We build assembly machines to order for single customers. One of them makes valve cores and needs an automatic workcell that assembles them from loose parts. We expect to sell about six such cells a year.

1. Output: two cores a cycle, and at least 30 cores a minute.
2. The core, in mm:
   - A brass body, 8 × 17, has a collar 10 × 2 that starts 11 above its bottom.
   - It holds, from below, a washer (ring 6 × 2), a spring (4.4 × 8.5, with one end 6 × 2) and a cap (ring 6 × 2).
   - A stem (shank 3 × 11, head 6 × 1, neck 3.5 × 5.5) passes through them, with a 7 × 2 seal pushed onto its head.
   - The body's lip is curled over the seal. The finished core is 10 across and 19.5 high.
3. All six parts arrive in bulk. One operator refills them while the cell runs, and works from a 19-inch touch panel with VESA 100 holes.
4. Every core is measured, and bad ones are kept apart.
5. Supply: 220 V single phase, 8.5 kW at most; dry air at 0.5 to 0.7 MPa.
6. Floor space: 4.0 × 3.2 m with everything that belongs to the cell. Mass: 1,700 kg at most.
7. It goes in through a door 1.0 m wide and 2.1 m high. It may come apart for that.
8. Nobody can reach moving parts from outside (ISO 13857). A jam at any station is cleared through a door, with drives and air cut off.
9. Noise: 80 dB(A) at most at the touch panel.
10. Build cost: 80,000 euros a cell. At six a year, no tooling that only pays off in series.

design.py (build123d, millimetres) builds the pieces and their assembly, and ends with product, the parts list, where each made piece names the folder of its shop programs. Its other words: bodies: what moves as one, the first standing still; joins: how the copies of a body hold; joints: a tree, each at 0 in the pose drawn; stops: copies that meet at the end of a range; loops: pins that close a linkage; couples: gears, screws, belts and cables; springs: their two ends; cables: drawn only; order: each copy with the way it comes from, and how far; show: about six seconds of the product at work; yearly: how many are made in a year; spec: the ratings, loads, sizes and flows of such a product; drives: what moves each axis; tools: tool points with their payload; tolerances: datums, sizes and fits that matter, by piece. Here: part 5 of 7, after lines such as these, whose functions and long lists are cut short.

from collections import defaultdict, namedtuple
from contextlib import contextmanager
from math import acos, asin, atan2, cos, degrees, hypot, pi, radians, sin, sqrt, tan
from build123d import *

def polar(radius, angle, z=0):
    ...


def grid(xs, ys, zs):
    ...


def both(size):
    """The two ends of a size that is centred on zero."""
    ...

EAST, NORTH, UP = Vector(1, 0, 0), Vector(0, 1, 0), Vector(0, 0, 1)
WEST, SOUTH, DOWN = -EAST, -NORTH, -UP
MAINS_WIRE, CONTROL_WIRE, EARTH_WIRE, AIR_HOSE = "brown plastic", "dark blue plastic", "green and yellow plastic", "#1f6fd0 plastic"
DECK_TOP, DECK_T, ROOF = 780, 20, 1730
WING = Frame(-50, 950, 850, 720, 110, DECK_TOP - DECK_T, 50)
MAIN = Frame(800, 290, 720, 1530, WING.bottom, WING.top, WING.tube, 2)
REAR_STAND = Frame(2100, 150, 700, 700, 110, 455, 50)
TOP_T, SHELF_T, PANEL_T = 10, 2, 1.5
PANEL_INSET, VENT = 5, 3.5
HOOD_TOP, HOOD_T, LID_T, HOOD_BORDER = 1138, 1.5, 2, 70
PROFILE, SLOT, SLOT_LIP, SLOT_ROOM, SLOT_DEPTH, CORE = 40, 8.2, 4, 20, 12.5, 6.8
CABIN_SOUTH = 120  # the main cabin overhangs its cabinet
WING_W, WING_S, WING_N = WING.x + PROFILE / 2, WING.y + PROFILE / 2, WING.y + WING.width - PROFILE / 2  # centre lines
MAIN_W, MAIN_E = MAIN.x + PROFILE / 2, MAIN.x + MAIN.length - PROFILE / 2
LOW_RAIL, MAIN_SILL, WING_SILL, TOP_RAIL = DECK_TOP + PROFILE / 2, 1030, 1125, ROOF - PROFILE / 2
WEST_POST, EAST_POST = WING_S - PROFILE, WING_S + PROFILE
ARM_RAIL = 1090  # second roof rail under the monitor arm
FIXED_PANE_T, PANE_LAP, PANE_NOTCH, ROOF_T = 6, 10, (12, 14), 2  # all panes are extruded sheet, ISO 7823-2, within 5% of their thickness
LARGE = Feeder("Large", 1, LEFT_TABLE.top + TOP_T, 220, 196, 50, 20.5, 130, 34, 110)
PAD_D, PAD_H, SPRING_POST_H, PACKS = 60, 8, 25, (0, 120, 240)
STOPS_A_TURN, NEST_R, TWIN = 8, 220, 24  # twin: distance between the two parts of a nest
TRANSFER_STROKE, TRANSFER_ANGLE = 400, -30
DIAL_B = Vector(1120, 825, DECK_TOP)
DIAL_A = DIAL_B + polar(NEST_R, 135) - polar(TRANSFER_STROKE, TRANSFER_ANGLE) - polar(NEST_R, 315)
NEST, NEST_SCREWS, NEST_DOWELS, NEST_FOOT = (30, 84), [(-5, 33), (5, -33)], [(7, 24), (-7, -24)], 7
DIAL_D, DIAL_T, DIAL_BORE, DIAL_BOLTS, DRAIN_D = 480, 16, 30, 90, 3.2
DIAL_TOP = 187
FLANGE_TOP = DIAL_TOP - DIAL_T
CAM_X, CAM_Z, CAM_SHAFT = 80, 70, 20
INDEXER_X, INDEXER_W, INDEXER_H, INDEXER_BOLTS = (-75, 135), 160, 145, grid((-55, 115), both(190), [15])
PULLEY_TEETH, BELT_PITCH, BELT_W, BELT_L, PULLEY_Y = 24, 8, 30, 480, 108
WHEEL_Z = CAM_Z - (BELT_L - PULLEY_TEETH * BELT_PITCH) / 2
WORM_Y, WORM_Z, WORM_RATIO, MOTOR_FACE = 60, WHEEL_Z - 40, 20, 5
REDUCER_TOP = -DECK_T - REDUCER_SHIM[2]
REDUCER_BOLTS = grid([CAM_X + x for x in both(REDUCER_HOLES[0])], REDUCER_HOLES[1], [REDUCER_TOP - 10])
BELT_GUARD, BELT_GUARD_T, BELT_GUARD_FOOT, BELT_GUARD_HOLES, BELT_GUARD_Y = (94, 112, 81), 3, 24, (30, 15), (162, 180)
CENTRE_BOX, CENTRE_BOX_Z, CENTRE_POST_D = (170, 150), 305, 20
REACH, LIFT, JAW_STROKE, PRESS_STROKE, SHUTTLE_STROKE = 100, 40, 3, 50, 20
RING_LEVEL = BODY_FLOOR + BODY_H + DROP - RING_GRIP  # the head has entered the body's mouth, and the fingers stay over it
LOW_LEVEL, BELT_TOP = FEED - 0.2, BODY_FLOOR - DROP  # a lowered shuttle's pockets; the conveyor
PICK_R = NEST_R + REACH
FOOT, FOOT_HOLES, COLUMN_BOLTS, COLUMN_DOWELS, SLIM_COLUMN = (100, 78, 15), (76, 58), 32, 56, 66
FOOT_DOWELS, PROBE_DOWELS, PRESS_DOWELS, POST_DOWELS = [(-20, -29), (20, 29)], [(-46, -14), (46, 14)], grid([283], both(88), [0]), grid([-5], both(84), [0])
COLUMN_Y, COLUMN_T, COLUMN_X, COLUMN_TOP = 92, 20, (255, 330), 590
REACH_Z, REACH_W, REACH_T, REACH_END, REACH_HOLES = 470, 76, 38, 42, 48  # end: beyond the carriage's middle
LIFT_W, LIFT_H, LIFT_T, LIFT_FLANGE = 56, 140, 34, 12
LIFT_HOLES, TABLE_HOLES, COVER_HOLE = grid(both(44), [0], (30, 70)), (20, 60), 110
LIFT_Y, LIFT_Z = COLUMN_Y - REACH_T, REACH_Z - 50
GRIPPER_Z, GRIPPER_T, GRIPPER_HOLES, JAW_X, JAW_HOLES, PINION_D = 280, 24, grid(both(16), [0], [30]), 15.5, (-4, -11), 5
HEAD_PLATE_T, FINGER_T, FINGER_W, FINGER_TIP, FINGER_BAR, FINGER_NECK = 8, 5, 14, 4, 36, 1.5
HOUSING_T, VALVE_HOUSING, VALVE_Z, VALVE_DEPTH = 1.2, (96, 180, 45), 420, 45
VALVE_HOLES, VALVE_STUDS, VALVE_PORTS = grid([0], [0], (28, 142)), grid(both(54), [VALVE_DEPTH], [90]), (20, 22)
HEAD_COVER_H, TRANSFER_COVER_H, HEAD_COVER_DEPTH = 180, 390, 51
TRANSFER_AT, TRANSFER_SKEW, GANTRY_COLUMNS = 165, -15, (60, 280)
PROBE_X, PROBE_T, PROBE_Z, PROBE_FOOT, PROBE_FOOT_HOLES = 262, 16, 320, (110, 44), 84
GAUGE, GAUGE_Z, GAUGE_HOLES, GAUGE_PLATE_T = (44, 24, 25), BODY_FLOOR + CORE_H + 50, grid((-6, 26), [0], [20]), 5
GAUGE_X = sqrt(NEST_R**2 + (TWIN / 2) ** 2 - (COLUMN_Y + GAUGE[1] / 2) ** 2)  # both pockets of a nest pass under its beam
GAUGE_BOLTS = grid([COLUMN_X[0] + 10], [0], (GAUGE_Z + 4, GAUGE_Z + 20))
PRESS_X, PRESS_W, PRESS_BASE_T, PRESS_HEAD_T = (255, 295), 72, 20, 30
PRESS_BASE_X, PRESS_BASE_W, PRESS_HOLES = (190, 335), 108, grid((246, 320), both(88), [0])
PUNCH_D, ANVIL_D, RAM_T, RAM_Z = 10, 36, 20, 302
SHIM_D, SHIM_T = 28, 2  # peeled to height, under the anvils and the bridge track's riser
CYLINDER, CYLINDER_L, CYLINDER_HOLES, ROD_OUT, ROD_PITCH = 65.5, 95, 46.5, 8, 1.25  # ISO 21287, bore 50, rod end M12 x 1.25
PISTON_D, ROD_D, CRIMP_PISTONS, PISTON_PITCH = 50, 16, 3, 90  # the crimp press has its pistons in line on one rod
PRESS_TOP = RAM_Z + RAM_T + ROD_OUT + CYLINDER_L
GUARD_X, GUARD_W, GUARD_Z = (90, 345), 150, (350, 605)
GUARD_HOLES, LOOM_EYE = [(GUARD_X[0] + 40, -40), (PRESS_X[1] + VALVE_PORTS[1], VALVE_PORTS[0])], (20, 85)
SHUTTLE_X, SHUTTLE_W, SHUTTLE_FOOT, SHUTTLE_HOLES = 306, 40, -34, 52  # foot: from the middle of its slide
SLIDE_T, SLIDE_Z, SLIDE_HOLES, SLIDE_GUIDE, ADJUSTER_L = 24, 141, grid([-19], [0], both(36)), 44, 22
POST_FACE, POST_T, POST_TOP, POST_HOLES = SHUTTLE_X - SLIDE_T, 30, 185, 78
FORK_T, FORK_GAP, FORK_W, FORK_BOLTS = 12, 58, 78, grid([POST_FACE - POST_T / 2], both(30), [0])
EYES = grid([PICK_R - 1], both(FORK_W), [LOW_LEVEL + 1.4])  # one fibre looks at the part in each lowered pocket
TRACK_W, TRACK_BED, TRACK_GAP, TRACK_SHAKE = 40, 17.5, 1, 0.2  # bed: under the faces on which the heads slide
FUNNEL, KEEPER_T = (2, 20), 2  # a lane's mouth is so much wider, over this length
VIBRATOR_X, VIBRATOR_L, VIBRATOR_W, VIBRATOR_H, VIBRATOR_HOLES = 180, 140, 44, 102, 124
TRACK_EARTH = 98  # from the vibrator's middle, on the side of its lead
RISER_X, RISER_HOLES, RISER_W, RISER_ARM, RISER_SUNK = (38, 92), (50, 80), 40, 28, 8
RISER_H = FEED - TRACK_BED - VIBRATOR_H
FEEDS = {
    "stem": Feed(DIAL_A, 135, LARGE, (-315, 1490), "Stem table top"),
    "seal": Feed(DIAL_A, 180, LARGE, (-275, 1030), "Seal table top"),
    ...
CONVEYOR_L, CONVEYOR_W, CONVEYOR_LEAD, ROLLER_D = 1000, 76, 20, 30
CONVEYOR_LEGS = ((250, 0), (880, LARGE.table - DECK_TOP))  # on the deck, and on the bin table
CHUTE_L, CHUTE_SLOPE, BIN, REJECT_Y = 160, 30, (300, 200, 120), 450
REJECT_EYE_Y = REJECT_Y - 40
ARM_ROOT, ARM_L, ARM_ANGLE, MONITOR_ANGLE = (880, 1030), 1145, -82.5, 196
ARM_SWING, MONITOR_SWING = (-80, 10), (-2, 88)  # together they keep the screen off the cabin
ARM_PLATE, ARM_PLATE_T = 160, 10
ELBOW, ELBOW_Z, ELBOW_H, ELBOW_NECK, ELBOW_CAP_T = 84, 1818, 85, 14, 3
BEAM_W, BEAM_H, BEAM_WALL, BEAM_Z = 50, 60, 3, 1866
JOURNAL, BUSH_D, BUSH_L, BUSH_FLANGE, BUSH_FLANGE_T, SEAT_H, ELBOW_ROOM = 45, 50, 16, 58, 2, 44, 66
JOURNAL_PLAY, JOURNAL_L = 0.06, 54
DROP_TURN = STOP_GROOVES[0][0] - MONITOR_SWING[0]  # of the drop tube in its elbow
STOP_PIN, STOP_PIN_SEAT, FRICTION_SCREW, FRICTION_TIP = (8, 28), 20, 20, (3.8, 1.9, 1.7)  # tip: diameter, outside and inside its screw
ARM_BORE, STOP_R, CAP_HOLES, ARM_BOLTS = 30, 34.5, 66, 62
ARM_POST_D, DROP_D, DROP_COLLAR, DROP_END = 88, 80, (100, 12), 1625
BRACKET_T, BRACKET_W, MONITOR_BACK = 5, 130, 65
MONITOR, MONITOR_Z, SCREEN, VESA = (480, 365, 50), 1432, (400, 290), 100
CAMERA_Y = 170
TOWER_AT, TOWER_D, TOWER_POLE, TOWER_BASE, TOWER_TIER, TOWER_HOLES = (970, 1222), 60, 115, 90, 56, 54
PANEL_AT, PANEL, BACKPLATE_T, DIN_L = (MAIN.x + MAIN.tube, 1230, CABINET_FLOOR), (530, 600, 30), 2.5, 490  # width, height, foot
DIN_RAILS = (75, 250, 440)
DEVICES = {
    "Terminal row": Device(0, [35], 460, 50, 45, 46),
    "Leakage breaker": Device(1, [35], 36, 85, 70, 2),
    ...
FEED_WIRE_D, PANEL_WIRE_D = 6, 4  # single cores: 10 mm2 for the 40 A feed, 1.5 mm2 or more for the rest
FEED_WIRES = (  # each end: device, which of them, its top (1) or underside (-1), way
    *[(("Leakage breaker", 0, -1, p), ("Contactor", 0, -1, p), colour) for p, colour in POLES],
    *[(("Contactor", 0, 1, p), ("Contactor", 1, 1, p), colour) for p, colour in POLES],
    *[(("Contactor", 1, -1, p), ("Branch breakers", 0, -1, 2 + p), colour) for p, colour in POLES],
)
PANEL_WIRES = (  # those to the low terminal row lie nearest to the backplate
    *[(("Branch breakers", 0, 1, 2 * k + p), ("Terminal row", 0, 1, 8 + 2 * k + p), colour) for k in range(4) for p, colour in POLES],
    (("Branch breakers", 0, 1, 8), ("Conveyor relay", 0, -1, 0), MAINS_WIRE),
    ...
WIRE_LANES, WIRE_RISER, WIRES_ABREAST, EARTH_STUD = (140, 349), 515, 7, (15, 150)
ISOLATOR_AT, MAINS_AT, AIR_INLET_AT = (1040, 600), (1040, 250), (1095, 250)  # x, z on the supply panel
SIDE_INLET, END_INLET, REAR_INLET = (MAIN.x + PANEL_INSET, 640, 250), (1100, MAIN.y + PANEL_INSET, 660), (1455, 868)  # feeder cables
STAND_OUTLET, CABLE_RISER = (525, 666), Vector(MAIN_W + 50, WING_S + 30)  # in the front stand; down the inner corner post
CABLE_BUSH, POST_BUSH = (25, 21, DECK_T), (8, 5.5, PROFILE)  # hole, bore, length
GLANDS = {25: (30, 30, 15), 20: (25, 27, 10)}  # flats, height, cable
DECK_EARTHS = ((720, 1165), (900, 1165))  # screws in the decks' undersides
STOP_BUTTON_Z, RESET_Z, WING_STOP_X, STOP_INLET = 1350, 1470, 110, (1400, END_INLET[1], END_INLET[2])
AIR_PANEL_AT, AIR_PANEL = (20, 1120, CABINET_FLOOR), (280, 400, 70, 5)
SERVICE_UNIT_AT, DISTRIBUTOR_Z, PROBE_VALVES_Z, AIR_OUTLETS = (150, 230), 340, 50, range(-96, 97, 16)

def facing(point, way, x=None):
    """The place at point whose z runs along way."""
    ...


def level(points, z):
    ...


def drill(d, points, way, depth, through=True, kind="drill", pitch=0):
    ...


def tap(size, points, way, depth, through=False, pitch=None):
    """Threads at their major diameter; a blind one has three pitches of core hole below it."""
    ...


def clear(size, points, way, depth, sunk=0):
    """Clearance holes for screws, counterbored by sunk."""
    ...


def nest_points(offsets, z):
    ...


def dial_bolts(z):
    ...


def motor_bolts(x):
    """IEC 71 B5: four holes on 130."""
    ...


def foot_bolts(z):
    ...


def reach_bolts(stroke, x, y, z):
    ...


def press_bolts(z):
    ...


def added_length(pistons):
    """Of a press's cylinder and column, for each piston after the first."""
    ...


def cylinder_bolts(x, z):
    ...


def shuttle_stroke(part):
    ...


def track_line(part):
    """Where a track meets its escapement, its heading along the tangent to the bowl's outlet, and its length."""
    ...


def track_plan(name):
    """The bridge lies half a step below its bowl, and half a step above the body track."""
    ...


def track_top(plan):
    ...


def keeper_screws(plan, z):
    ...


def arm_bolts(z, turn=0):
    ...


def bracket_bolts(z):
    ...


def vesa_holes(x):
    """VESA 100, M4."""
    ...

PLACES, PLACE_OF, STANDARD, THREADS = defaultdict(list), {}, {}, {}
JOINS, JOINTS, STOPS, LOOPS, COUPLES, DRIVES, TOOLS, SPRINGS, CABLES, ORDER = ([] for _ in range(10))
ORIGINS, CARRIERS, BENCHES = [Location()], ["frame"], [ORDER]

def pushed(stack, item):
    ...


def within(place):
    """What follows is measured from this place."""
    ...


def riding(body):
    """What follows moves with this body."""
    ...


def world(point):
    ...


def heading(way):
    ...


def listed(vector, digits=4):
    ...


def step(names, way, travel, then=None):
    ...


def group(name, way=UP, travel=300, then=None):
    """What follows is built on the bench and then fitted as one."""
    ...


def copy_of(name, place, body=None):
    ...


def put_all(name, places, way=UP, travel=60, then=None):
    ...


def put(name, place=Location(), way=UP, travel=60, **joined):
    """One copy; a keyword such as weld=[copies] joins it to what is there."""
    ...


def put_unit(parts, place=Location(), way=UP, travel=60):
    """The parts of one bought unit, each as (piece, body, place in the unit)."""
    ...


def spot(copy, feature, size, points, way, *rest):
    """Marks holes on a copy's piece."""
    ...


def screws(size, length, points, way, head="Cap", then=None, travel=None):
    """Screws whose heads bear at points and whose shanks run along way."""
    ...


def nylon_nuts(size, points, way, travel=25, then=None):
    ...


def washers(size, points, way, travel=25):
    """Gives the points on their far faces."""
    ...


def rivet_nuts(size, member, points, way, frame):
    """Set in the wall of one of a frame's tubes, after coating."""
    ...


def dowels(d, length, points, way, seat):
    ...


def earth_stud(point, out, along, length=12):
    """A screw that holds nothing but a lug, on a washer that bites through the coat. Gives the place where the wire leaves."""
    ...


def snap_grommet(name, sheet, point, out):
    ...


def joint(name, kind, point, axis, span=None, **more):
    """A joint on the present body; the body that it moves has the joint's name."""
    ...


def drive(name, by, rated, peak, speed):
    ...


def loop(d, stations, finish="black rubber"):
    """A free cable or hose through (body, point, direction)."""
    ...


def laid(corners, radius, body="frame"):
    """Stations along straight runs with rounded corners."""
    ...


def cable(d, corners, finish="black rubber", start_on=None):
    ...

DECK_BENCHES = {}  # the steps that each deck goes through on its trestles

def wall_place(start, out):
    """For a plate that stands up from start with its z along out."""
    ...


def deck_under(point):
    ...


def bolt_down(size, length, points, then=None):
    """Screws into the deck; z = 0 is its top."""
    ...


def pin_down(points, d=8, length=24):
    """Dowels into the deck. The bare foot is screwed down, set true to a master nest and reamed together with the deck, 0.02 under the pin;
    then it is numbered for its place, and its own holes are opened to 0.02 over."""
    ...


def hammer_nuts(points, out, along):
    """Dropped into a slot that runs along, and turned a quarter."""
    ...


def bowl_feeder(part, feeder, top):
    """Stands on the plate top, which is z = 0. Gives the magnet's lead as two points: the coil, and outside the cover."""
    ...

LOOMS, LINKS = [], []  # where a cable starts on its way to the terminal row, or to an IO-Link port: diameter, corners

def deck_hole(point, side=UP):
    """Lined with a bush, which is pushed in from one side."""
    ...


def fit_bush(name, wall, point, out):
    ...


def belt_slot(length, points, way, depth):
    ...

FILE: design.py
def dial_drive(name, centre, nests):
    """Motor, worm reducer, belt and cam indexer: 1370 rpm / 20 turns the cam once in 0.88 s, and the inverter stops it in the dwell."""
    cam, wheel, rotor = (f"{name} {shaft}" for shaft in ("cam", "worm wheel", "rotor"))
    belt_y = PULLEY_Y + 15 + BELT_W / 2
    with within(Pos(centre)):
        spot(deck_under((0, 0, 0)), belt_slot, 84, [(CAM_X, belt_y, 0)], DOWN, DECK_T)
        deck_hole((0, 0), DOWN)
        deck_hole((-20, -130))
        bearings = [("Cam bearing", None, facing((CAM_X, y, CAM_Z), NORTH)) for y in (-75, 60)] + [("Turret bearing", None, Pos(0, 0, z)) for z in (6, INDEXER_H - 25)]
        _, camshaft, turret, *_ = put_unit([("Indexer housing", None), ("Indexer cam", cam), ("Indexer turret", name), *bearings], travel=200)
        bolt_down(10, 35, INDEXER_BOLTS)
        with group(f"{name} gearmotor", DOWN, 150):
            _, worm, output = put_unit([("Reducer housing", None), ("Reducer worm", rotor), ("Reducer wheel", wheel)])
            motor = put_unit([("Motor stator", None), ("Motor rotor", rotor)], facing((MOTOR_FACE, WORM_Y, WORM_Z), EAST, DOWN), WEST)
            for bolt in motor_bolts(MOTOR_FACE - 10):
                nylon_nuts(8, [bolt], WEST, 2, (0, bolt.Y - WORM_Y, 0))
                screws(8, 35, [bolt + EAST * 22], WEST, travel=36)
        screws(8, 25, REDUCER_BOLTS, UP)
        spot(deck_under((0, 0, 0)), tap, 8, level(REDUCER_BOLTS, 0), DOWN, DECK_T, True)
        with riding(cam):
            upper = put("Cam pulley", facing((CAM_X, PULLEY_Y, CAM_Z), NORTH, UP), NORTH)
        belt = copy_of("Toothed belt", facing((CAM_X, belt_y - BELT_W / 2, (CAM_Z + WHEEL_Z) / 2), NORTH, UP))
        BENCHES[-1].append({"put": [belt], "in_place": "threaded"})
        with riding(wheel):
            lower = put("Limiter pulley", facing((CAM_X, PULLEY_Y, WHEEL_Z), NORTH, DOWN), NORTH)
            screws(6, 8, [(CAM_X, PULLEY_Y + 6, WHEEL_Z - 20.5)], UP, "Set")
        for bolt in level(REDUCER_BOLTS, REDUCER_TOP):
            out = SOUTH if bolt.Y < WORM_Y else EAST if bolt.X > CAM_X else WEST
            put("Reducer shim", facing(bolt, UP, out), out, 35)
        with riding(cam):
            screws(6, 8, [(CAM_X, PULLEY_Y + 6, CAM_Z + 20.5)], DOWN, "Set")
            put("Dwell flag", facing((CAM_X, -102, CAM_Z), NORTH, EAST), SOUTH, 30)
            screws(6, 8, [(CAM_X + 18, -96, CAM_Z)], WEST, "Set")
        for y, side, z in zip(BELT_GUARD_Y, (1, -1), (0, -DECK_T)):  # above and below the deck
            put("Belt guard", facing((CAM_X, y, z + side * BELT_GUARD[1] / 2), SOUTH, EAST * side), NORTH)
            holes = grid([CAM_X + x for x in both(BELT_GUARD_HOLES[0])], [y + BELT_GUARD_HOLES[1]], [0])
            screws(5, 12, level(holes, z + side * BELT_GUARD_T), DOWN * side, "Button")
            spot(deck_under((0, 0, 0)), tap, 5, level(holes, z), DOWN * side, 11)
        put("Dwell switch", Pos(CAM_X - 50, -INDEXER_W / 2, CAM_Z), SOUTH, 30)
        screws(4, 30, grid([CAM_X - 50], [-INDEXER_W / 2 - 24], (CAM_Z - 10, CAM_Z + 10)), NORTH)
        with riding(name):
            dowels(8, 24, [polar(DIAL_BOLTS / 2, 30, FLANGE_TOP - 12)], UP, turret)
            dial = put("Dial", Pos(0, 0, FLANGE_TOP))
            screws(8, 30, dial_bolts(DIAL_TOP), DOWN)
            dowels(4, 20, nest_points(NEST_DOWELS, DIAL_TOP - 10), UP, dial)
            put_all(nests, [Rot(0, 0, k * 360 / STOPS_A_TURN) * Pos(NEST_R, 0, DIAL_TOP) for k in range(STOPS_A_TURN)])
            screws(5, 20, nest_points(NEST_SCREWS, DIAL_TOP + NEST_FOOT), DOWN)
        put("Amplifier box", Pos(0, 0, CENTRE_BOX_Z))
        joint(name, "hinge", (0, 0, CAM_Z), UP)
        joint(cam, "hinge", (CAM_X, 0, CAM_Z), NORTH)
        joint(wheel, "hinge", (CAM_X, WORM_Y, WHEEL_Z), NORTH)
        joint(rotor, "hinge", (MOTOR_FACE, WORM_Y, WORM_Z), EAST)
        COUPLES.extend([
            {"follows": cam, "drive": name, "ratio": STOPS_A_TURN, "between": [camshaft, turret], "unit": True},  # the mean of step and dwell
            {"follows": wheel, "drive": cam, "between": [lower, upper], "belt": belt},
            {"follows": rotor, "drive": wheel, "ratio": WORM_RATIO, "between": [worm, output], "unit": True},
        ])
        drive(name, motor, 51, 90, 51)  # the limiter's 15 N m at mid-step and on the mean; indexing takes 4 N m, and a late dwell signal stops the motor
        LINKS.append((6, [world(p) for p in ((0, 0, CENTRE_BOX_Z + 20), (0, 0, -42), (0, -70, -42), (0, -70, -250))]))
        LOOMS.append((4, [world(p) for p in ((CAM_X - 58, -94, CAM_Z), (-20, -94, CAM_Z), (-20, -130, 35), (-20, -130, -250))]))
        LOOMS.append((9, [world(p) for p in ((MOTOR_FACE - 80, WORM_Y, WORM_Z - 112), (MOTOR_FACE - 80, WORM_Y, -250))]))


HOSES, PROBE_LOOMS = [], []  # where hoses start on their way to the air panel
FINGERS = {"stem": "Stem finger", "seal": "Seal finger", "body": "Body finger", "unload": "Body finger"}


def column_foot(name, place):
    with within(place):
        dowels(4, 20, grid(both(COLUMN_DOWELS), [0], [FOOT[2] + 8]), DOWN, put(name, way=DOWN))
        screws(8, 25, grid(both(COLUMN_BOLTS), [0], [9]), UP)


def valve_block(place, drop, housed=True):
    """Gives two ports on its top and one on its underside. Its signal cable and air hose go down through the deck at drop."""
    x, y = VALVE_PORTS
    deck_hole(drop)
    with within(place):
        put("Valve block", way=NORTH)
        screws(5, 20, [p + NORTH * 12 for p in VALVE_HOLES], SOUTH)
        if housed:
            with group(f"valve housing {len(PLACES['Valve housing']) + 1}", NORTH, 60):
                housing = put("Valve housing", facing((0, VALVE_DEPTH + HOUSING_T, VALVE_HOUSING[1] / 2), SOUTH, EAST))
                for point in grid((-x, x), [y], (0, VALVE_HOUSING[1])):
                    snap_grommet("Housing grommet", housing, point, UP if point.Z else DOWN)
            screws(4, 8, [p + NORTH * HOUSING_T for p in VALVE_STUDS], SOUTH, "Button")
        outlets = [[world((x + side, y, z)) for z in (45, -40)] for side in (-4.5, 4.5)]
        ports = [world((side * x, y, 125)) for side in (1, -1)] + [world((-x, y, 45))]
        across = heading(EAST)
    for bundle, outlet, side in zip((LINKS, HOSES), outlets, (-4.5, 4.5)):
        bundle.append((8, outlet + [world((*drop, z)) + across * side for z in (110, -250)]))
    return [(ORIGINS[-1].inverse() * Pos(p)).position for p in ports]


def lift_slide(name, place):
    with within(place):
        body, table = put_unit([("Lift slide", None), ("Lift table", name)], way=SOUTH)
        screws(5, 20, [p + SOUTH * LIFT_FLANGE for p in LIFT_HOLES], NORTH)
        air_slide(name, (body, table), (0, 18 - LIFT_T, 90), UP, (-LIFT, 0), 16, 300)


def air_slide(name, unit, point, axis, span, bore, speed, leads=True):
    """A slide between its unit's own end stops, rated at 0.5 and 0.7 MPa."""
    joint(name, "slide", point, axis, span)
    STOPS.extend({"joint": name, "at": end, "between": list(unit)} for end in span)
    if leads:
        drive(name, unit, *(int(pressure * pi * bore**2 / 4) for pressure in (0.5, 0.7)), speed)


def pick_head(name, fingers, cover):
    """Lift, gripper and cover on the present body; the gripper's axis is x = y = 0."""
    lift, grip, gear = f"{name} lift", f"{name} grip", f"{name} pinion"
    lift_slide(lift, Pos(0, LIFT_Y, LIFT_Z))
    with riding(lift):
        put("Gripper plate", Pos(0, LIFT_Y - LIFT_T, LIFT_Z), SOUTH)
        screws(5, 16, grid([0], [GRIPPER_T / 2], [LIFT_Z + z for z in TABLE_HOLES]), NORTH)
        with within(Pos(0, 0, GRIPPER_Z)):
            body, pinion, *jaws = put_unit([("Gripper body", None), ("Gripper pinion", gear), ("Gripper jaw", grip), ("Gripper jaw", f"{grip} 2", Rot(0, 0, 180))], way=SOUTH)
            screws(4, 30, [p + SOUTH * GRIPPER_T / 2 for p in GRIPPER_HOLES], NORTH)
            for side, jaw, turn in zip((grip, f"{grip} 2"), jaws, (0, 180)):
                with within(Rot(0, 0, turn)):
                    air_slide(side, (body, jaw), (JAW_X - 3, 0, 5), WEST, (0, JAW_STROKE), 8, 60, side == grip)
                    with riding(side):
                        put(fingers, way=EAST, travel=30)
                        screws(3, 10, grid([JAW_X + FINGER_T], [0], JAW_HOLES), WEST)
            joint(gear, "hinge", (0, 0, 10), UP)
            COUPLES.extend([
                {"follows": gear, "drive": grip, "ratio": degrees(2 / PINION_D), "between": [pinion, jaws[0]], "unit": True},
                {"follows": f"{grip} 2", "drive": gear, "ratio": radians(PINION_D / 2), "between": [jaws[1], pinion], "unit": True},
            ])
            TOOLS.append({"on": body, "at": listed(world((0, 0, RING_LEVEL + LIFT - GRIPPER_Z))), "payload_kg": 0.1})
    put(cover, Pos(0, LIFT_Y, LIFT_Z - 10), SOUTH)
    for side in (EAST, WEST):
        screws(4, 8, [side * (LIFT_W / 2 + HOUSING_T + 0.1) + (0, LIFT_Y - 7, LIFT_Z + COVER_HOLE)], -side, "Button")
    for x, z in ((22, 44), (14, 20)):  # hoses to open and shut the gripper
        loop(4, [(CARRIERS[-1], (-x, LIFT_Y - 6, LIFT_Z), DOWN), (lift, (-70, 20, GRIPPER_Z + z + 25), DOWN), (lift, (-15.5, 0, GRIPPER_Z + z), EAST)])


def head_loom(name, port, x, rise):
    """Hoses and reed switch leads of lift and gripper, in spiral wrap."""
    head = Vector(x, LIFT_Y - 14, LIFT_Z + LIFT_H)
    crest = level([(port + head) / 2], rise + 55)[0]
    loop(12, [("frame", port, UP), ("frame", level([port], rise)[0], UP), ("frame", crest, level([head - port], 0)[0]), (name, level([head], rise)[0], DOWN), (name, head, DOWN)])


def stand_column(name, place, foot, gauged=False, tucked=0):
    """A foot that reaches under a dial is slid in for the last of its way."""
    with group(f"{name.lower()} {len(PLACES[name]) + 1}", *((EAST, tucked, UP * 950) if tucked else (UP, 950))):
        put(name, place)
        column_foot("Column foot", foot)
        if gauged:
            height_gauge()
    with within(foot):
        bolt_down(8, 30, foot_bolts(FOOT[2]), EAST * tucked if tucked else None)
        pin_down(FOOT_DOWELS)


def placer_column(gauged):
    stand_column("Placer column", Pos(0, COLUMN_Y), Pos(sum(COLUMN_X) / 2, COLUMN_Y + COLUMN_T / 2), gauged)


def to_centre_box(d, corners, y, rise=(COLUMN_X[0] - 20, COLUMN_Y + COLUMN_T + 3)):
    """A sensor's lead runs up the placer column, from rise on, and over to the amplifiers."""
    run, lid = rise[1] + y, CENTRE_BOX_Z + CENTRE_BOX[1]
    cable(d, [*corners, (rise[0], run, 380), (NEST_R - 60, run, lid + 30), (50, 30 + y, lid + 30), (50, 30 + y, lid)])


def height_gauge():
    """Measures what stands in each pocket while the nest comes up to this station."""
    bracket = put("Gauge bracket", wall_place((GAUGE_X - 14, COLUMN_Y, GAUGE_Z - 5), SOUTH), SOUTH, 20)
    bolts = [p + NORTH * (COLUMN_Y - GAUGE_PLATE_T) for p in GAUGE_BOLTS]
    spot(bracket, clear, 5, bolts, NORTH, GAUGE_PLATE_T)
    screws(5, 16, bolts, NORTH)
    with within(Pos(GAUGE_X, COLUMN_Y, GAUGE_Z)):
        put("Height gauge", way=NORTH, travel=20)
        spot(bracket, tap, 4, GAUGE_HOLES, SOUTH, GAUGE_PLATE_T, True)
        screws(4, 30, [p + NORTH * GAUGE[1] for p in GAUGE_HOLES], SOUTH)
    to_centre_box(4, grid([GAUGE_X + 15], [COLUMN_Y + GAUGE[1] / 2], (GAUGE_Z + GAUGE[2], GAUGE_Z + 55)), 8, (NEST_R - 55, COLUMN_Y))


def placer(name):
    reach, middle, back = f"{name} reach", sum(COLUMN_X) / 2, COLUMN_Y + COLUMN_T
    with group(f"{name} placer", UP, 600):
        unit = put_unit([("Reach slide", None), ("Reach carriage", reach, Pos(REACH, 0))], Pos(NEST_R, COLUMN_Y, REACH_Z))
        air_slide(reach, unit, (PICK_R, COLUMN_Y - 20, REACH_Z), EAST, (-REACH, 0), 16, 400)
        with riding(reach), within(Pos(PICK_R, 0)):
            pick_head(name, FINGERS.get(name, "Twin finger"), "Head cover")
    screws(6, 25, reach_bolts(REACH, NEST_R, back - 7, REACH_Z), SOUTH)
    ports = valve_block(Pos(middle, back, VALVE_Z), (middle - 65, back + 8) if name in FEEDS else (middle + 20, back + 50))
    head_loom(reach, ports[1], PICK_R, COLUMN_TOP + 30)
    for x, y in ((PICK_R + REACH_END - 6, 4), (NEST_R - REACH_END + 6, -4)):
        start = ports[0] + EAST * y
        cable(4, [start, start + UP * 85, (x, COLUMN_Y - 12, start.Z + 85), (x, COLUMN_Y - 12, REACH_Z + REACH_W / 2)])
    return ports[2]


def transfer():
    """Lifts a pair from dial A and sets it in dial B."""
    back = COLUMN_Y + COLUMN_T
    with within(Pos(DIAL_A + polar(NEST_R, 315)) * Rot(0, 0, TRANSFER_ANGLE)):
        for x in GANTRY_COLUMNS:
            stand_column("Gantry column", Pos(x, back), Pos(x, back + COLUMN_T / 2), tucked=22 * (x == GANTRY_COLUMNS[0]))
        with group("transfer gantry", UP, 600):
            put("Gantry beam", Pos(0, COLUMN_Y, REACH_Z))
            unit = put_unit([("Transfer slide", None), ("Transfer carriage", "transfer reach", Pos(TRANSFER_AT, 0))], Pos(0, COLUMN_Y, REACH_Z), SOUTH)
            screws(6, 25, reach_bolts(TRANSFER_STROKE, 0, back - 7, REACH_Z), SOUTH)
            air_slide("transfer reach", unit, (TRANSFER_AT, COLUMN_Y - 20, REACH_Z), EAST, (-TRANSFER_AT, TRANSFER_STROKE - TRANSFER_AT), 16, 500)
            with riding("transfer reach"), within(Pos(TRANSFER_AT, 0)):
                pick_head("transfer", "Transfer finger", "Transfer cover")
        screws(8, 25, grid(GANTRY_COLUMNS, [back + COLUMN_T - 9], [REACH_Z + z for z in both(REACH_HOLES)]), SOUTH)
        ports = valve_block(Pos(GANTRY_COLUMNS[1], back + COLUMN_T, VALVE_Z + 100), (GANTRY_COLUMNS[1] + 20, back + 75))
        head_loom("transfer reach", ports[1], TRANSFER_AT, LIFT_Z + TRANSFER_COVER_H - 15)
        for x, y in ((TRANSFER_STROKE + REACH_END - 6, 4), (6 - REACH_END, -4)):
            start = ports[0] + EAST * y
            cable(4, [start, start + UP * 85, (start.X, back - 10, start.Z + 85), (start.X, back - 10, REACH_Z + 80), (x, COLUMN_Y - 12, REACH_Z + 80), (x, COLUMN_Y - 12, REACH_Z + REACH_W / 2)])


def probe(name):
    """Lowers two spring-loaded gauging sleeves onto the nest."""
    with within(Pos(PROBE_X, 0) * Rot(0, 0, -90)):
        deck_hole((0, -50))
        with group(name, UP, 950):
            put("Probe column")
            column_foot("Probe foot", Pos(0, PROBE_T / 2))
            lift_slide(name, Pos(0, 0, PROBE_Z))
            with riding(name), within(Pos(0, -LIFT_T, PROBE_Z)):
                put("Probe holder", way=SOUTH)
                screws(5, 16, grid([0], [8 - PROBE_T], TABLE_HOLES), NORTH)
                put_all("Gauging probe", [Pos(x, -PROBE_T / 2, -20) for x in both(TWIN)], DOWN, 30)
        bolt_down(8, 30, grid(both(PROBE_FOOT_HOLES), [PROBE_T / 2], [FOOT[2]]))
        pin_down([(x, y + PROBE_T / 2) for x, y in PROBE_DOWELS])
        for side in (-1, 1):
            loop(3, [(name, (side * (TWIN / 2 + 6), -LIFT_T - PROBE_T / 2, PROBE_Z - 35), EAST * side), (name, (side * 75, -30, PROBE_Z + 30), UP), ("frame", (side * LIFT_W / 2, -6, PROBE_Z + 90), WEST * side)])
        top = PROBE_Z + LIFT_H
        PROBE_LOOMS.append([world(p) for p in ((0, -12, top), (0, -12, top + 40), (-66, -12, top + 40), (-44, 0, 130), (0, -50, 70), (0, -50, -250))])


def press(name, punches, guarded, kind="Press", pistons=1):
    """A C-frame round the dial's edge: its twin punches work against the anvil. The first piston has its whole face, the others lose the rod's."""
    seat = PRESS_TOP + added_length(pistons)
    crown, bore = seat + PRESS_HEAD_T, sqrt(pistons * PISTON_D**2 - (pistons - 1) * ROD_D**2)
    with group(name, EAST, 60, UP * 950):
        put("Press base")
        put(f"{kind} column")
        put("Peel shim", Pos(NEST_R, 0, PRESS_BASE_T))
        put("Anvil", Pos(NEST_R, 0, PRESS_BASE_T + SHIM_T))
        screws(8, 30, press_bolts(9) + [Vector(NEST_R, 0, 9)], UP)
        put("Press head", Pos(0, 0, seat))
        screws(8, 35, press_bolts(crown - 9), DOWN)
        with group(f"{name} ram", WEST, 100):
            with riding(name):
                put("Ram", Pos(NEST_R, 0, RAM_Z))
                put_all(punches, [Pos(NEST_R, y, RAM_Z) for y in both(TWIN)], DOWN)
                screws(4, 20, grid([NEST_R], both(TWIN), [RAM_Z + RAM_T - 9]), DOWN)
            unit = put_unit([(f"{kind} cylinder", None), (f"{kind} rod", name)], Pos(NEST_R, 0, PRESS_TOP - CYLINDER_L))
        screws(8, 35, cylinder_bolts(NEST_R, crown - 9), DOWN)
        air_slide(name, unit, (NEST_R, 0, PRESS_TOP - CYLINDER_L), UP, (-PRESS_STROKE, 0), bore, 100)
    bolt_down(8, 35, level(PRESS_HOLES, PRESS_BASE_T))
    pin_down(PRESS_DOWELS)
    ports = valve_block(Pos(PRESS_X[1], 0, seat - 160) * Rot(0, 0, -90), (PRESS_X[1] + 10, -72), not guarded)
    for dx, z in ((4, seat - 10), (-4, PRESS_TOP - CYLINDER_L + 10)):
        start = ports[0] + EAST * dx
        cable(6, [start, start + UP * 95, (NEST_R + 12, -64, start.Z + 95), (NEST_R + 12, -64, z), (NEST_R + 12, -CYLINDER / 2, z)])
    if guarded:
        pillars = grid((NEST_R - 20, NEST_R + 55), [0], [crown])
        put_all("Guard pillar", [Pos(p) for p in pillars])
        with group(f"{name} guard", UP, 300):
            top = put("Guard top", Pos(0, 0, GUARD_Z[1]))
            wall = put("Press guard", Pos(0, 0, GUARD_Z[0]), DOWN, weld=[top])
            put("Guard cheek", wall_place((GUARD_X[0], GUARD_W / 2, GUARD_Z[0]), SOUTH), DOWN, weld=[top, wall])
            with within(facing((PRESS_X[1] - 20, -15, GUARD_Z[1] + LID_T), SOUTH, EAST)):
                snap_grommet("Guard grommet", put("Loom bracket", way=NORTH, weld=[top]), (*LOOM_EYE, LID_T), UP)
            for point in level(GUARD_HOLES, GUARD_Z[1] + LID_T):
                snap_grommet("Guard grommet", top, point, UP)
        screws(6, 12, level(pillars, GUARD_Z[1] + LID_T), DOWN)
        eye = Vector(PRESS_X[1], -16, GUARD_Z[1] + LID_T + LOOM_EYE[1])  # reed switch leads
        loop(12, [("frame", ports[1], UP), ("frame", level([ports[1]], GUARD_Z[1] + 30)[0], UP), ("frame", eye, SOUTH), ("frame", eye + (-85, -65, -10), WEST),
                  ("frame", (*GUARD_HOLES[0], GUARD_Z[1]), DOWN), ("frame", (GUARD_X[0] + 40, -25, PRESS_TOP + 10), DOWN), ("frame", (NEST_R - CYLINDER / 2, -12, PRESS_TOP - 45), EAST)])


def escapement(part):
    """Drawn raised; the slide's adjuster ends its fall just under the track."""
    name, stroke = f"{part} escapement", shuttle_stroke(part)
    put("Escapement post", Pos(POST_FACE, 0))
    bolt_down(8, 30, grid([POST_FACE - POST_T / 2], both(POST_HOLES), [15]))
    pin_down([p + EAST * POST_FACE for p in POST_DOWELS], 4, 20)
    with within(Pos(POST_FACE, 0, SLIDE_Z) * Rot(0, 0, 90)):
        *unit, adjuster = put_unit([("Shuttle slide", None), ("Shuttle table", name), ("Shuttle adjuster", None, Pos(0, -8, -SLIDE_GUIDE / 2 - stroke))], way=SOUTH)
        screws(4, 16, [p + SOUTH * 8 for p in SLIDE_HOLES], NORTH)
    with riding(name):
        put(f"{part.capitalize()} shuttle", Pos(0, 0, SLIDE_Z), EAST)
        screws(4, 16, grid([SHUTTLE_X + 10], [0], [SLIDE_Z + z for z in both(SHUTTLE_HOLES)]), WEST)
    air_slide(name, unit, (POST_FACE + 8, 0, SLIDE_Z), UP, (-stroke, 0), 10, 200)
    STOPS[-2]["between"][0] = adjuster
    with group(f"{part} sensors", UP, 60):
        put("Sensor fork", Pos(0, 0, POST_TOP))
        for eye, out, shift in zip(EYES, (SOUTH, NORTH), (0, 3)):
            put("Fibre sensor", facing(eye, out), out, 20)
            x, turn = POST_FACE - POST_T - 5 + shift, eye + out * 15
            to_centre_box(2, [eye + out * 3, turn, (x, turn.Y, eye.Z), (x, COLUMN_Y + COLUMN_T + 3, eye.Z)], shift)
    screws(5, 20, level(FORK_BOLTS, POST_TOP + FORK_T), DOWN)

def linear_track(part, on_deck=True):
    """Riser, vibrator and track; off the deck they feed away from the riser, and go in through the hood's port. Gives the vibrator's lead as two points."""
    name, plan = f"{part} track", track_plan(part)
    way, turn = (UP, Location()) if on_deck else (EAST, Rot(0, 0, 180))
    bolts = grid(RISER_HOLES, [0], [RISER_H])
    if not on_deck:  # peeled until the track lies under the outlet of the filled bowl
        put_all("Peel shim", [Pos(p) for p in level(bolts, -SHIM_T)])
    with group(f"{name} drive", way, 250):
        put("Track riser")
        with within(Pos(VIBRATOR_X, 0, RISER_H)):
            unit = put_unit([("Vibrator base", None), ("Vibrator top", name)], turn)
            screws(6, 35, grid(both(VIBRATOR_HOLES), [0], [RISER_SUNK - RISER_ARM]), UP)
    bolt_down(8, 80, bolts) if on_deck else screws(8, 80, bolts, DOWN)
    with within(Pos(VIBRATOR_X, 0, RISER_H)):
        with riding(name):
            with group(name, way, 250):
                with within(turn * Pos(-plan.seat, 0, VIBRATOR_H)):
                    put(f"{part.capitalize()} track")
                    put(f"{part.capitalize()} keeper", Pos(0, 0, track_top(plan)))
                    screws(4, 8, keeper_screws(plan, track_top(plan) + KEEPER_T), DOWN, "Button")
                earth = earth_stud((TRACK_EARTH, 0, VIBRATOR_H), DOWN, EAST, 8)
            for point in grid(both(VIBRATOR_HOLES + 36), [0], [VIBRATOR_H - 12]):
                screws(4, 20, [point], UP, then=NORTH * 35 if on_deck else (point.X, 35, 0))
        joint(name, "slide", (0, 0, VIBRATOR_H - 12), EAST, both(2 * TRACK_SHAKE))  # its leaves flex, and lift it as it moves
        drive(name, unit, 60, 90, 125)
        loop(2.5, [(name, earth, EAST), ("frame", earth + (16, 0, -24), DOWN), ("frame", (VIBRATOR_L / 2, 0, 28), WEST)], EARTH_WIRE)
        return [world((VIBRATOR_L / 2 + x, 0, 20)) for x in (0, 30)]


def discharge():
    """A belt takes the finished cores out at the back; an air jet blows rejects into a bin on the deck."""
    axle = BELT_TOP - 1 - ROLLER_D / 2
    with within(Pos(DIAL_B + polar(PICK_R, 45) + SOUTH * CONVEYOR_LEAD)):
        frame, _, drum = put_unit([("Conveyor frame", None), ("Conveyor belt", None), ("Conveyor drum", "conveyor")], travel=200)
        inner, outer = (grid(both(CONVEYOR_W + 26), [y], [z + 8]) for y, z in CONVEYOR_LEGS)
        bolt_down(8, 25, inner)
        screws(8, 20, outer, DOWN)
        spot("Bin table top-1", tap, 8, [p + DOWN * 8 for p in outer], DOWN, TOP_T, True)
        joint("conveyor", "hinge", (0, CONVEYOR_L, axle), WEST)  # belt and idler run with the drum
        drive("conveyor", (frame, drum), 1.5, 2.5, 500)
        put("Reject nozzle", Pos(CONVEYOR_W / 2 - 3.5, REJECT_Y, BELT_TOP + 4))
        put("Reject sensor", Pos(CONVEYOR_W / 2 - 3.5, REJECT_EYE_Y, BELT_TOP + 4))
        put("Parts bin", Pos(-CONVEYOR_W / 2 + 10 - BIN[1] / 2, REJECT_Y), WEST, rests=["Main deck-1"])
        pivot = Vector(0, CONVEYOR_L + 25, axle - 16)
        put("Discharge chute", Pos(pivot) * Rot(-CHUTE_SLOPE, 0, 0) * facing((0, -22, -38), NORTH, WEST), NORTH + DOWN * 0.6)
        for side in (EAST, WEST):
            screws(5, 10, [pivot + side * (CONVEYOR_W / 2 + HOUSING_T + 0.1)], -side, "Button")
        put("Parts bin", Pos(0, CONVEYOR_L + 210, LARGE.table - DECK_TOP), NORTH, 200, rests=["Bin table top-1"])
        deck_hole((90, REJECT_Y + 5))
        HOSES.append((6, [world(p) for p in ((CONVEYOR_W / 2 + 3.5, REJECT_Y, BELT_TOP + 11), (90, REJECT_Y, BELT_TOP + 11), (90, REJECT_Y, -250))]))
        LOOMS.append((7, [world(p) for p in ((62, CONVEYOR_L - 48, axle), (62, CONVEYOR_L - 90, axle), (44, CONVEYOR_L - 150, axle), (44, REJECT_Y + 110, axle),
                                             (90, REJECT_Y + 10, axle), (90, REJECT_Y + 10, -250))]))
        LOOMS.append((4, [world(p) for p in ((CONVEYOR_W / 2 + 3.5, REJECT_Y + 6, BELT_TOP + 8), (83, REJECT_Y + 6, BELT_TOP + 8), (83, REJECT_Y + 6, -250))]))
        LOOMS.append((3, [world(p) for p in ((CONVEYOR_W / 2 + 3.5, REJECT_EYE_Y, BELT_TOP + 10), (97, REJECT_EYE_Y, BELT_TOP + 10), (97, REJECT_Y + 5, 100), (97, REJECT_Y + 5, -250))]))


def swivel_bushes(elbow):
    put("Swivel bush", Location(), DOWN, 30, press=[elbow])
    put("Swivel bush", facing((0, 0, SEAT_H), DOWN), UP, 70, press=[elbow])


def stop_pins(seat, z):
    return [put("Stop pin", Pos(x, 0, z - STOP_PIN_SEAT), press=[seat]) for x in both(2 * STOP_R)]


def close_swivel(journal, housing):
    """Circlip, friction screw and cap, in the elbow's own coordinates."""
    with riding(journal):
        clip = copy_of("Circlip", Pos(0, 0, SEAT_H + BUSH_FLANGE_T + 0.1))
        step([clip], UP, 50)
    with riding(housing):
        _, friction = put_unit([("Friction screw", None), ("Friction tip", None)], facing((0, (JOURNAL - JOURNAL_PLAY) / 2, SEAT_H / 2), NORTH), NORTH, 35)
        put("Elbow cap", Pos(0, 0, ELBOW_H))
        screws(4, 10, grid(both(CAP_HOLES), both(CAP_HOLES), [ELBOW_H + ELBOW_CAP_T]), DOWN, "Button")
    return friction


def arm_post(rails):
    seat, shoulder = ROOF + ROOF_T, ELBOW_Z - BUSH_FLANGE_T
    with group("arm post", UP, 50):
        base = put("Arm plate", Pos(MAIN.x, WING.y, seat))
        with within(Pos(*ARM_ROOT) * Rot(0, 0, ARM_ANGLE + 180 + sum(ARM_SWING) / 2)):
            post = put("Arm post", Pos(0, 0, shoulder))
            screws(8, 25, arm_bolts(seat), UP)
            spot(base, clear, 8, arm_bolts(seat), UP, ARM_PLATE_T)
            spot(base, drill, CABLE_BUSH[0], [(0, 0, seat)], UP, ARM_PLATE_T)
            fit_bush("Cable bush", base, (0, 0, seat), DOWN)
            spot("Main roof-1", drill, ARM_BOLTS + 18, [(0, 0, ROOF)], UP, ROOF_T)
            pin, _ = stop_pins(post, shoulder)
    for y in (WING_S, ARM_RAIL):
        points = grid((MAIN.x + 75, MAIN.x + ARM_PLATE - 15), [y], [seat + ARM_PLATE_T])
        screws(8, 65, points, DOWN)
        nylon_nuts(8, washers(8, level(points, ROOF - PROFILE), DOWN, 60), DOWN, 60)
        spot(base, clear, 8, level(points, seat), UP, ARM_PLATE_T)
        spot("Main roof-1", clear, 8, level(points, seat), DOWN, ROOF_T)
        spot(rails[y], clear, 8, level(points, ROOF), DOWN, PROFILE)
    return post, pin


def monitor_arm(post, root_pin):
    arm, swivel, root = "monitor arm", "monitor swivel", Pos(*ARM_ROOT) * Rot(0, 0, ARM_ANGLE)
    elbows = (root * Pos(0, 0, ELBOW_Z), root * Pos(ARM_L, 0, ELBOW_Z) * Rot(0, 0, 180))
    with riding(arm), group("arm beam", UP, 80):
        with within(root):
            beam = put("Arm beam", facing((ELBOW / 2, 0, BEAM_Z), EAST, UP))
        housings = [put("Arm elbow", place, weld=[beam]) for place in elbows]
        for place, elbow in zip(elbows, housings):
            with within(place):
                swivel_bushes(elbow)
    with within(elbows[0]):
        joint(arm, "hinge", (0, 0, SEAT_H / 2), UP, ARM_SWING, holds_by=[close_swivel("frame", arm), post])
    with within(elbows[1]):
        with riding(swivel), group("drop tube", DOWN, 80), within(Pos(0, 0, -BUSH_FLANGE_T) * Rot(0, 0, DROP_TURN)):
            drop = put("Drop tube")
            drop_pin, _ = stop_pins(drop, 0)
        with riding(arm):
            joint(swivel, "hinge", (0, 0, SEAT_H / 2), UP, MONITOR_SWING, holds_by=[close_swivel(swivel, arm), drop])
    for name, swing, pin, elbow in zip((arm, swivel), (ARM_SWING, MONITOR_SWING), (root_pin, drop_pin), housings):
        STOPS.extend({"joint": name, "at": end, "between": [pin, elbow]} for end in swing)
    with riding(swivel), within(root * Pos(ARM_L, 0, DROP_END) * Rot(0, 0, MONITOR_ANGLE - ARM_ANGLE)):
        fit_bush("Cable bush", put("Monitor bracket", way=DOWN), (0, 0, -BRACKET_T), DOWN)
        screws(8, 20, bracket_bolts(-BRACKET_T), UP)
        case, glass = put_unit([("Monitor", None), ("Monitor glass", None)], Pos(MONITOR_BACK, 0, MONITOR_Z - DROP_END), EAST, 20)
        JOINS.append([glass, case, "glue"])  # bonded by its maker
        screws(4, 12, vesa_holes(MONITOR_BACK - BRACKET_T), EAST, "Button")
        camera = Vector(MONITOR_BACK + MONITOR[2] - 10, CAMERA_Y, MONITOR_Z + MONITOR[1] / 2 - DROP_END)
        put("Panel camera", Pos(camera), glue=[case])
        cable(3, [camera + (-15, 0, 20), (MONITOR_BACK + 8, CAMERA_Y, camera.Z + 20), (MONITOR_BACK - 15, CAMERA_Y, camera.Z - 35), (MONITOR_BACK - 15, CAMERA_Y, -300), (MONITOR_BACK, CAMERA_Y, -300)])
        socket = [world(p) for p in ((0, 0, -300), (MONITOR_BACK, 0, -300))]
    with within(root):
        inside = [world(p) for p in ((-6, 0, ELBOW_Z), (-6, 0, ELBOW_Z + 66), (ARM_L + 6, 0, ELBOW_Z + 66), (ARM_L + 6, 0, ELBOW_Z))]
    loop(6, laid([level([CABLE_RISER], DECK_TOP - 250)[0], level([CABLE_RISER], ROOF - 130)[0], (*ARM_ROOT, ROOF - 60), (*ARM_ROOT, ROOF + 30)], 24)
         + laid(inside, 20, arm) + laid([level(socket, DROP_END + 100)[0], *socket], 24, swivel))


def signal_tower():
    with within(Pos(*TOWER_AT, ROOF + ROOF_T)):
        tiers = [TOWER_POLE + TOWER_BASE + k * TOWER_TIER for k in range(3)]
        put_unit([("Tower base", None), *[("Tower lens", None, Pos(0, 0, z)) for z in tiers], *[("Tower ring", None, Pos(0, 0, z + TOWER_TIER - 6)) for z in tiers]])
        holes = [polar(TOWER_HOLES / 2, a) for a in PACKS]
        screws(4, 12, level(holes, 5), DOWN, "Button")
        nylon_nuts(4, level(holes, -ROOF_T), DOWN, 90)
        spot("Main roof-1", clear, 4, holes, DOWN, ROOF_T)
        spot("Main roof-1", drill, 14, [(0, 0, 0)], DOWN, ROOF_T)


def station(centre, angle):
    return within(Pos(centre) * Rot(0, 0, angle))


def track_place(part):
    start, angle, _ = track_line(part)
    return Pos(start) * Rot(0, 0, angle)


def bridge_place():
    return track_place("body") * Pos(track_line("body")[2], 0) * Rot(0, 0, 180)


def bridge_pedestal(top):
    with within(bridge_place()):
        post = put("Pedestal post", Pos(sum(RISER_X) / 2, 0, REAR_STAND.top + TOP_T - DECK_TOP), weld=[top])
        put("Pedestal plate", Pos(0, 0, -TOP_T - SHIM_T), weld=[post])


def wire_panel(earth):
    """The wires run in two lanes between the rails, and from lane to lane at the panel's edge."""
    def end(name, which, side, way, z):
        device = DEVICES[name]
        return Vector(device.x[which] + (way + 0.5) * device.width / device.ways, DIN_RAILS[device.rail] + side * device.height / 2, z), WIRE_LANES[device.rail - (side < 0)]

    def wire(d, first, second, colour, shift, z):
        (a, lane_a), (b, lane_b) = end(*first, z), end(*second, z)
        riser = [(WIRE_RISER + shift, lane + shift, z) for lane in (lane_a, lane_b)] * (lane_a != lane_b)
        if riser or abs(a.X - b.X) > 8 * d:
            cable(d, [a, (a.X, lane_a + shift, z), *riser, (b.X, lane_b + shift, z), b], colour)
        else:  # straight across the lane
            cable(d, [a, b], colour)

    for k, ends in enumerate(PANEL_WIRES):
        layer, place = divmod(k, WIRES_ABREAST)
        wire(PANEL_WIRE_D, *ends, PANEL_WIRE_D * (place - WIRES_ABREAST // 2), 13 + 4.5 * layer)
    for k, ends in enumerate(FEED_WIRES):
        wire(FEED_WIRE_D, *ends, 0, 50 + FEED_WIRE_D * (k % 2))
    loop(4, [("frame", end("Terminal row", 0, 1, 0, 20)[0], NORTH), ("frame", earth, NORTH)], EARTH_WIRE)


def electrical_panel(main):
    width, _, foot = PANEL
    with within(facing(PANEL_AT, EAST, NORTH)):
        upper = grid((30, width - 30), [MAIN.top - MAIN.tube / 2 - PANEL_AT[2]], [BACKPLATE_T])
        rivet_nuts(6, main["y", 0, 1, 1], level(upper, 0), DOWN, MAIN)
        with group("electrical panel", UP, 300):
            back = put("Backplate")
            rails = put_all("DIN rail", [Pos(20, y, BACKPLATE_T) for y in DIN_RAILS])
            holes = grid([20 + x for x in (8, DIN_L / 2, DIN_L - 8)], DIN_RAILS, [BACKPLATE_T + 1])
            screws(5, 12, holes, DOWN, "Button")
            nylon_nuts(5, level(holes, 0), DOWN)
            spot(back, clear, 5, level(holes, BACKPLATE_T), DOWN, BACKPLATE_T)
            wire_panel(earth_stud((*EARTH_STUD, BACKPLATE_T), UP, SOUTH))
            nylon_nuts(6, level([EARTH_STUD], 0), DOWN)
            spot(back, clear, 6, level([EARTH_STUD], 0), UP, BACKPLATE_T)
            for name, device in DEVICES.items():
                for x in device.x:
                    put(name, Pos(x, DIN_RAILS[device.rail], BACKPLATE_T), travel=20, snap=[rails[device.rail]])
        screws(6, 16, upper, DOWN)
        spot(back, clear, 6, upper, DOWN, BACKPLATE_T)
        lower = grid((15, width - 15), [BACKPLATE_T], [foot - 11])
        screws(6, 16, lower, SOUTH)
        nylon_nuts(6, [p + SOUTH * (BACKPLATE_T + SHELF_T) for p in lower], SOUTH, 70)
        spot(back, clear, 6, lower, SOUTH, BACKPLATE_T)
        spot(main["shelf", 1], clear, 6, [p + SOUTH * BACKPLATE_T for p in lower], SOUTH, SHELF_T)
    wall = MAIN.y + MAIN.width - PANEL_INSET
    with within(facing((ISOLATOR_AT[0], wall, ISOLATOR_AT[1]), NORTH, WEST)):
        put("Isolator")
        screws(6, 16, grid([0], both(136), [4]), DOWN)
        nylon_nuts(6, grid([0], both(136), [-PANEL_T]), DOWN, 70)
        spot("Supply panel-1", clear, 6, grid([0], both(136), [0]), DOWN, PANEL_T)
        spot("Supply panel-1", drill, 50, [(0, 0, 0)], DOWN, PANEL_T)
    for size, (x, z) in zip(GLANDS, (MAINS_AT, AIR_INLET_AT)):
        fit_gland(size, "Supply panel-1", (x, wall, z), NORTH)
    fit_gland(20, "Main side panel-1", SIDE_INLET, WEST)
    for inlet in (*end_inlets(), STOP_INLET):
        fit_gland(20, "Main end panel-1", inlet, SOUTH)
    (x, z), breaker = ISOLATOR_AT, Vector(PANEL_AT) + (BACKPLATE_T + 56, 53, DIN_RAILS[1] + 35)
    cable(15, [(x - 150, wall + 500, 8), (x, wall + 170, 8), (x, wall + 100, MAINS_AT[1]), (x, wall - 80, MAINS_AT[1]), (x, wall - 80, z - 10), (x, wall, z - 10)])
    cable(12, [(x, wall, z + 10), (x, breaker.Y, z + 10), (breaker.X + 120, breaker.Y, breaker.Z), breaker])
    earth = earth_terminal(0)
    cable(6, [(x + 14, wall, z), (x + 14, earth.Y, z), (x + 14, earth.Y, earth.Z), earth], EARTH_WIRE)


def earth_terminal(k):
    row = DEVICES["Terminal row"]
    return Vector(PANEL_AT) + (BACKPLATE_T + row.depth - 14, row.x[0] + (k + 0.5) * row.width / row.ways, DIN_RAILS[0] + row.height / 2 - 5)


def earth_decks():
    for k, point in enumerate(level(DECK_EARTHS, DECK_TOP - DECK_T), 1):
        spot(deck_under(point), tap, 6, [point], UP, 12)
        with pushed(BENCHES, DECK_BENCHES[deck_under(point)]):
            start, earth = earth_stud(point, DOWN, NORTH), earth_terminal(k)
        cable(4, [start, start + NORTH * 25, start + (0, 25, -90), (earth.X + 120, start.Y + 25, 560), (earth.X + 120, earth.Y, earth.Z), earth], EARTH_WIRE)


def air_panel(shelf):
    width, _, foot, t = AIR_PANEL
    with within(Pos(AIR_PANEL_AT)):
        with group("air panel", UP, 60):
            panel = put("Air panel")
            with within(Pos(SERVICE_UNIT_AT[0], 0, SERVICE_UNIT_AT[1])):
                put_unit([("Service unit", None), ("Shutoff knob", None)], way=SOUTH)
                screws(5, 10, grid(both(184), [-4], [0]), NORTH, "Button")
                spot(panel, tap, 5, grid(both(184), [0], [0]), NORTH, t, True)
            with within(Pos(width / 2, t, DISTRIBUTOR_Z)):
                put("Air distributor", way=NORTH)
                screws(5, 30, grid(both(224), [25], [0]), SOUTH)
                spot(panel, tap, 5, grid(both(224), [-t], [0]), NORTH, t, True)
            with within(Pos(width / 2, t, PROBE_VALVES_Z)):
                put("Valve block", way=NORTH)
                screws(5, 20, [p + NORTH * 12 for p in VALVE_HOLES], SOUTH)
                spot(panel, tap, 5, [p + SOUTH * t for p in VALVE_HOLES], NORTH, t, True)
        valves, coil = Vector(width / 2 + 36, t + 6, PROBE_VALVES_Z + 135), Vector(SERVICE_UNIT_AT[0] + 55, -31, SERVICE_UNIT_AT[1] + 50)
        for bundle, start, x in ((LINKS, valves, width + 20), (LOOMS, coil, width + 90)):
            bundle.append((6, [world(p) for p in (start, (x, start.Y, start.Z), (x, 110, start.Z), (x, 110, 70), (x, 200, 70), (x, 200, 70))]))
        feed = Vector(width / 2 - 120, t + 12, DISTRIBUTOR_Z)
        cable(8, [feed, feed + WEST * 36, level([feed + WEST * 36], valves.Z - 30)[0], (valves.X - 71.5, feed.Y, valves.Z - 30)], AIR_HOSE)
        holes = grid((25, width - 25), [foot - 15], [t])
        screws(6, 16, holes, DOWN)
        nylon_nuts(6, level(holes, -SHELF_T), DOWN, 70)
        spot(panel, clear, 6, holes, DOWN, t)
        spot(shelf, clear, 6, level(holes, 0), DOWN, SHELF_T)


def across_cabinets(start, end, k):
    """Corners from a point under one deck to a point in either cabinet, through the opening between them."""
    z, y = 300 + 14 * (k % 12), 1110 + 14 * (k % 7)
    way = [Vector(start.X, start.Y, z)]
    if (start.X < MAIN.x) != (end.X < MAIN.x):
        way += [Vector(x, y, z) for x in sorted((MAIN.x - 90, MAIN.x + 130), reverse=start.X > MAIN.x)]
    return way


def wire_cabinets():
    terminals, master = DEVICES["Terminal row"], DEVICES["Link master"]
    ends = [(terminals.depth, terminals.x[0] + (k + 0.5) * terminals.width / len(LOOMS), DIN_RAILS[0]) for k in range(len(LOOMS))]
    ends += grid([master.depth], [x + port for x in master.x for port in (16, 39)], [DIN_RAILS[master.rail] + z for z in range(-21, 22, 14)])
    for k, ((d, corners), port) in enumerate(zip(LOOMS + LINKS, ends)):
        end = Vector(PANEL_AT) + EAST * BACKPLATE_T + port
        way = across_cabinets(corners[-1], end, k)
        cable(d, corners[:-1] + way + [level([end + EAST * 330], way[0].Z)[0], end + EAST * 200, end])
    origin, (width, _, _, t) = Vector(AIR_PANEL_AT), AIR_PANEL
    outlets = [origin + (width / 2 + x, t + 39, DISTRIBUTOR_Z) for x in AIR_OUTLETS]
    outlets += [origin + (width / 2 - 27 + 18 * k, t + VALVE_DEPTH, PROBE_VALVES_Z + 65) for k in range(len(PROBE_LOOMS))]
    for k, ((d, corners, *body), end) in enumerate(zip(HOSES + [(8, loom) for loom in PROBE_LOOMS], outlets)):
        way = across_cabinets(corners[-1], end, k + 5)
        behind = [Vector(origin.X + width + 90, end.Y + 260, way[-1].Z)] * (way[-1].Y < end.Y + 150)
        cable(d, corners[:-1] + way + behind + [end + NORTH * 90, end], AIR_HOSE if k < len(HOSES) else "black rubber", *body)
    unit, (x, z), wall = origin + (SERVICE_UNIT_AT[0], -31, SERVICE_UNIT_AT[1]), AIR_INLET_AT, MAIN.y + MAIN.width
    cable(10, [(x - 100, wall + 500, 5), (x, wall + 150, 5), (x, wall + 90, z), (x, 1120, z), (x - 300, 1120, 190), (MAIN.x - 120, 1120, 190), (400, 1040, 190),
               (unit.X - 135, 1040, 190), unit + WEST * 135, unit + WEST * 80])
    cable(10, [unit + EAST * 80, unit + EAST * 180, origin + (width + 50, t + 12, DISTRIBUTOR_Z), origin + (width / 2 + 120, t + 12, DISTRIBUTOR_Z)])


def push_button(point, out, slot, parts=("Stop box", "Stop button")):
    with within(facing(point, out, slot.cross(out))):
        hammer_nuts(grid([0], both(88), [0]), UP, NORTH)
        put_unit([(part, None) for part in parts])
        screws(5, 12, grid([0], both(88), [4]), DOWN, "Button")


def emergency_stops():
    """One at each place of work: beside the touch panel and the right bowls, with the reset; at the left bowls; and at the back."""
    face, wing = Vector(MAIN_E, CABIN_SOUTH), Vector(WING_STOP_X, WING_N + PROFILE / 2, LOW_RAIL)
    push_button(face + UP * STOP_BUTTON_Z, SOUTH, UP)
    push_button(face + UP * RESET_Z, SOUTH, UP, ["Reset button"])
    push_button(wing, NORTH, EAST)
    push_button((MAIN_E + PROFILE / 2, EAST_POST, STOP_BUTTON_Z), EAST, UP)
    side, slot, inlet = face + (19, -20), face + (28, 20), Vector(STOP_INLET)
    cable(5, [side + UP * RESET_Z, side + (25, 0, RESET_Z), side + (25, 0, STOP_BUTTON_Z + 20), side + UP * (STOP_BUTTON_Z + 20)])
    behind_table = [slot + UP * (MAIN.top - 15), *grid([slot.X], [MAIN.y - 22], (MAIN.top - 15, inlet.Z)), *grid((slot.X, inlet.X), [MAIN.y - 110], [inlet.Z])]
    LOOMS.append((8, [side + UP * (STOP_BUTTON_Z - 10), side + (45, 0, STOP_BUTTON_Z - 10), slot + UP * (STOP_BUTTON_Z - 150),
                      *behind_table, inlet + NORTH * 90, inlet + NORTH * 90]))
    drop = wing + SOUTH * 85
    with within(Pos(0, 0, DECK_TOP)):
        deck_hole(drop)
    spot("Back base rail-2", drill, POST_BUSH[0], [wing + SOUTH * PROFILE], NORTH, PROFILE)
    fit_bush("Post bush", "Back base rail-2", wing + SOUTH * PROFILE, SOUTH)
    LOOMS.append((5, [wing, drop, drop]))


def feeders():
    leads = {}
    for part, feed in FEEDS.items():
        with within(Pos(*feed.bowl, feed.feeder.table) * Rot(0, 0, track_line(part)[1] + 180)):
            leads[part] = bowl_feeder(part, feed.feeder, f"{feed.top}-1")
    return leads


def tracks():
    with within(bridge_place()):
        leads = {"bridge": linear_track("bridge", False)}
    for part, feed in FEEDS.items():
        with station(feed.dial, feed.angle):
            escapement(part)
        with within(track_place(part)):
            leads[part] = linear_track(part)
    return leads


def tool_stations():
    with station(DIAL_B, 45):
        placer_column(gauged=True)  # checks the crimped cores
    discharge()
    with station(DIAL_B, 45):
        placer("unload")
    with station(DIAL_B, 90):
        press("cap press", "Crimp punch", guarded=False, kind="Crimp", pistons=CRIMP_PISTONS)
    for name, centre, angle in (("empty probe", DIAL_A, 45), ("stack probe", DIAL_B, 180)):
        with station(centre, angle):
            probe(name)
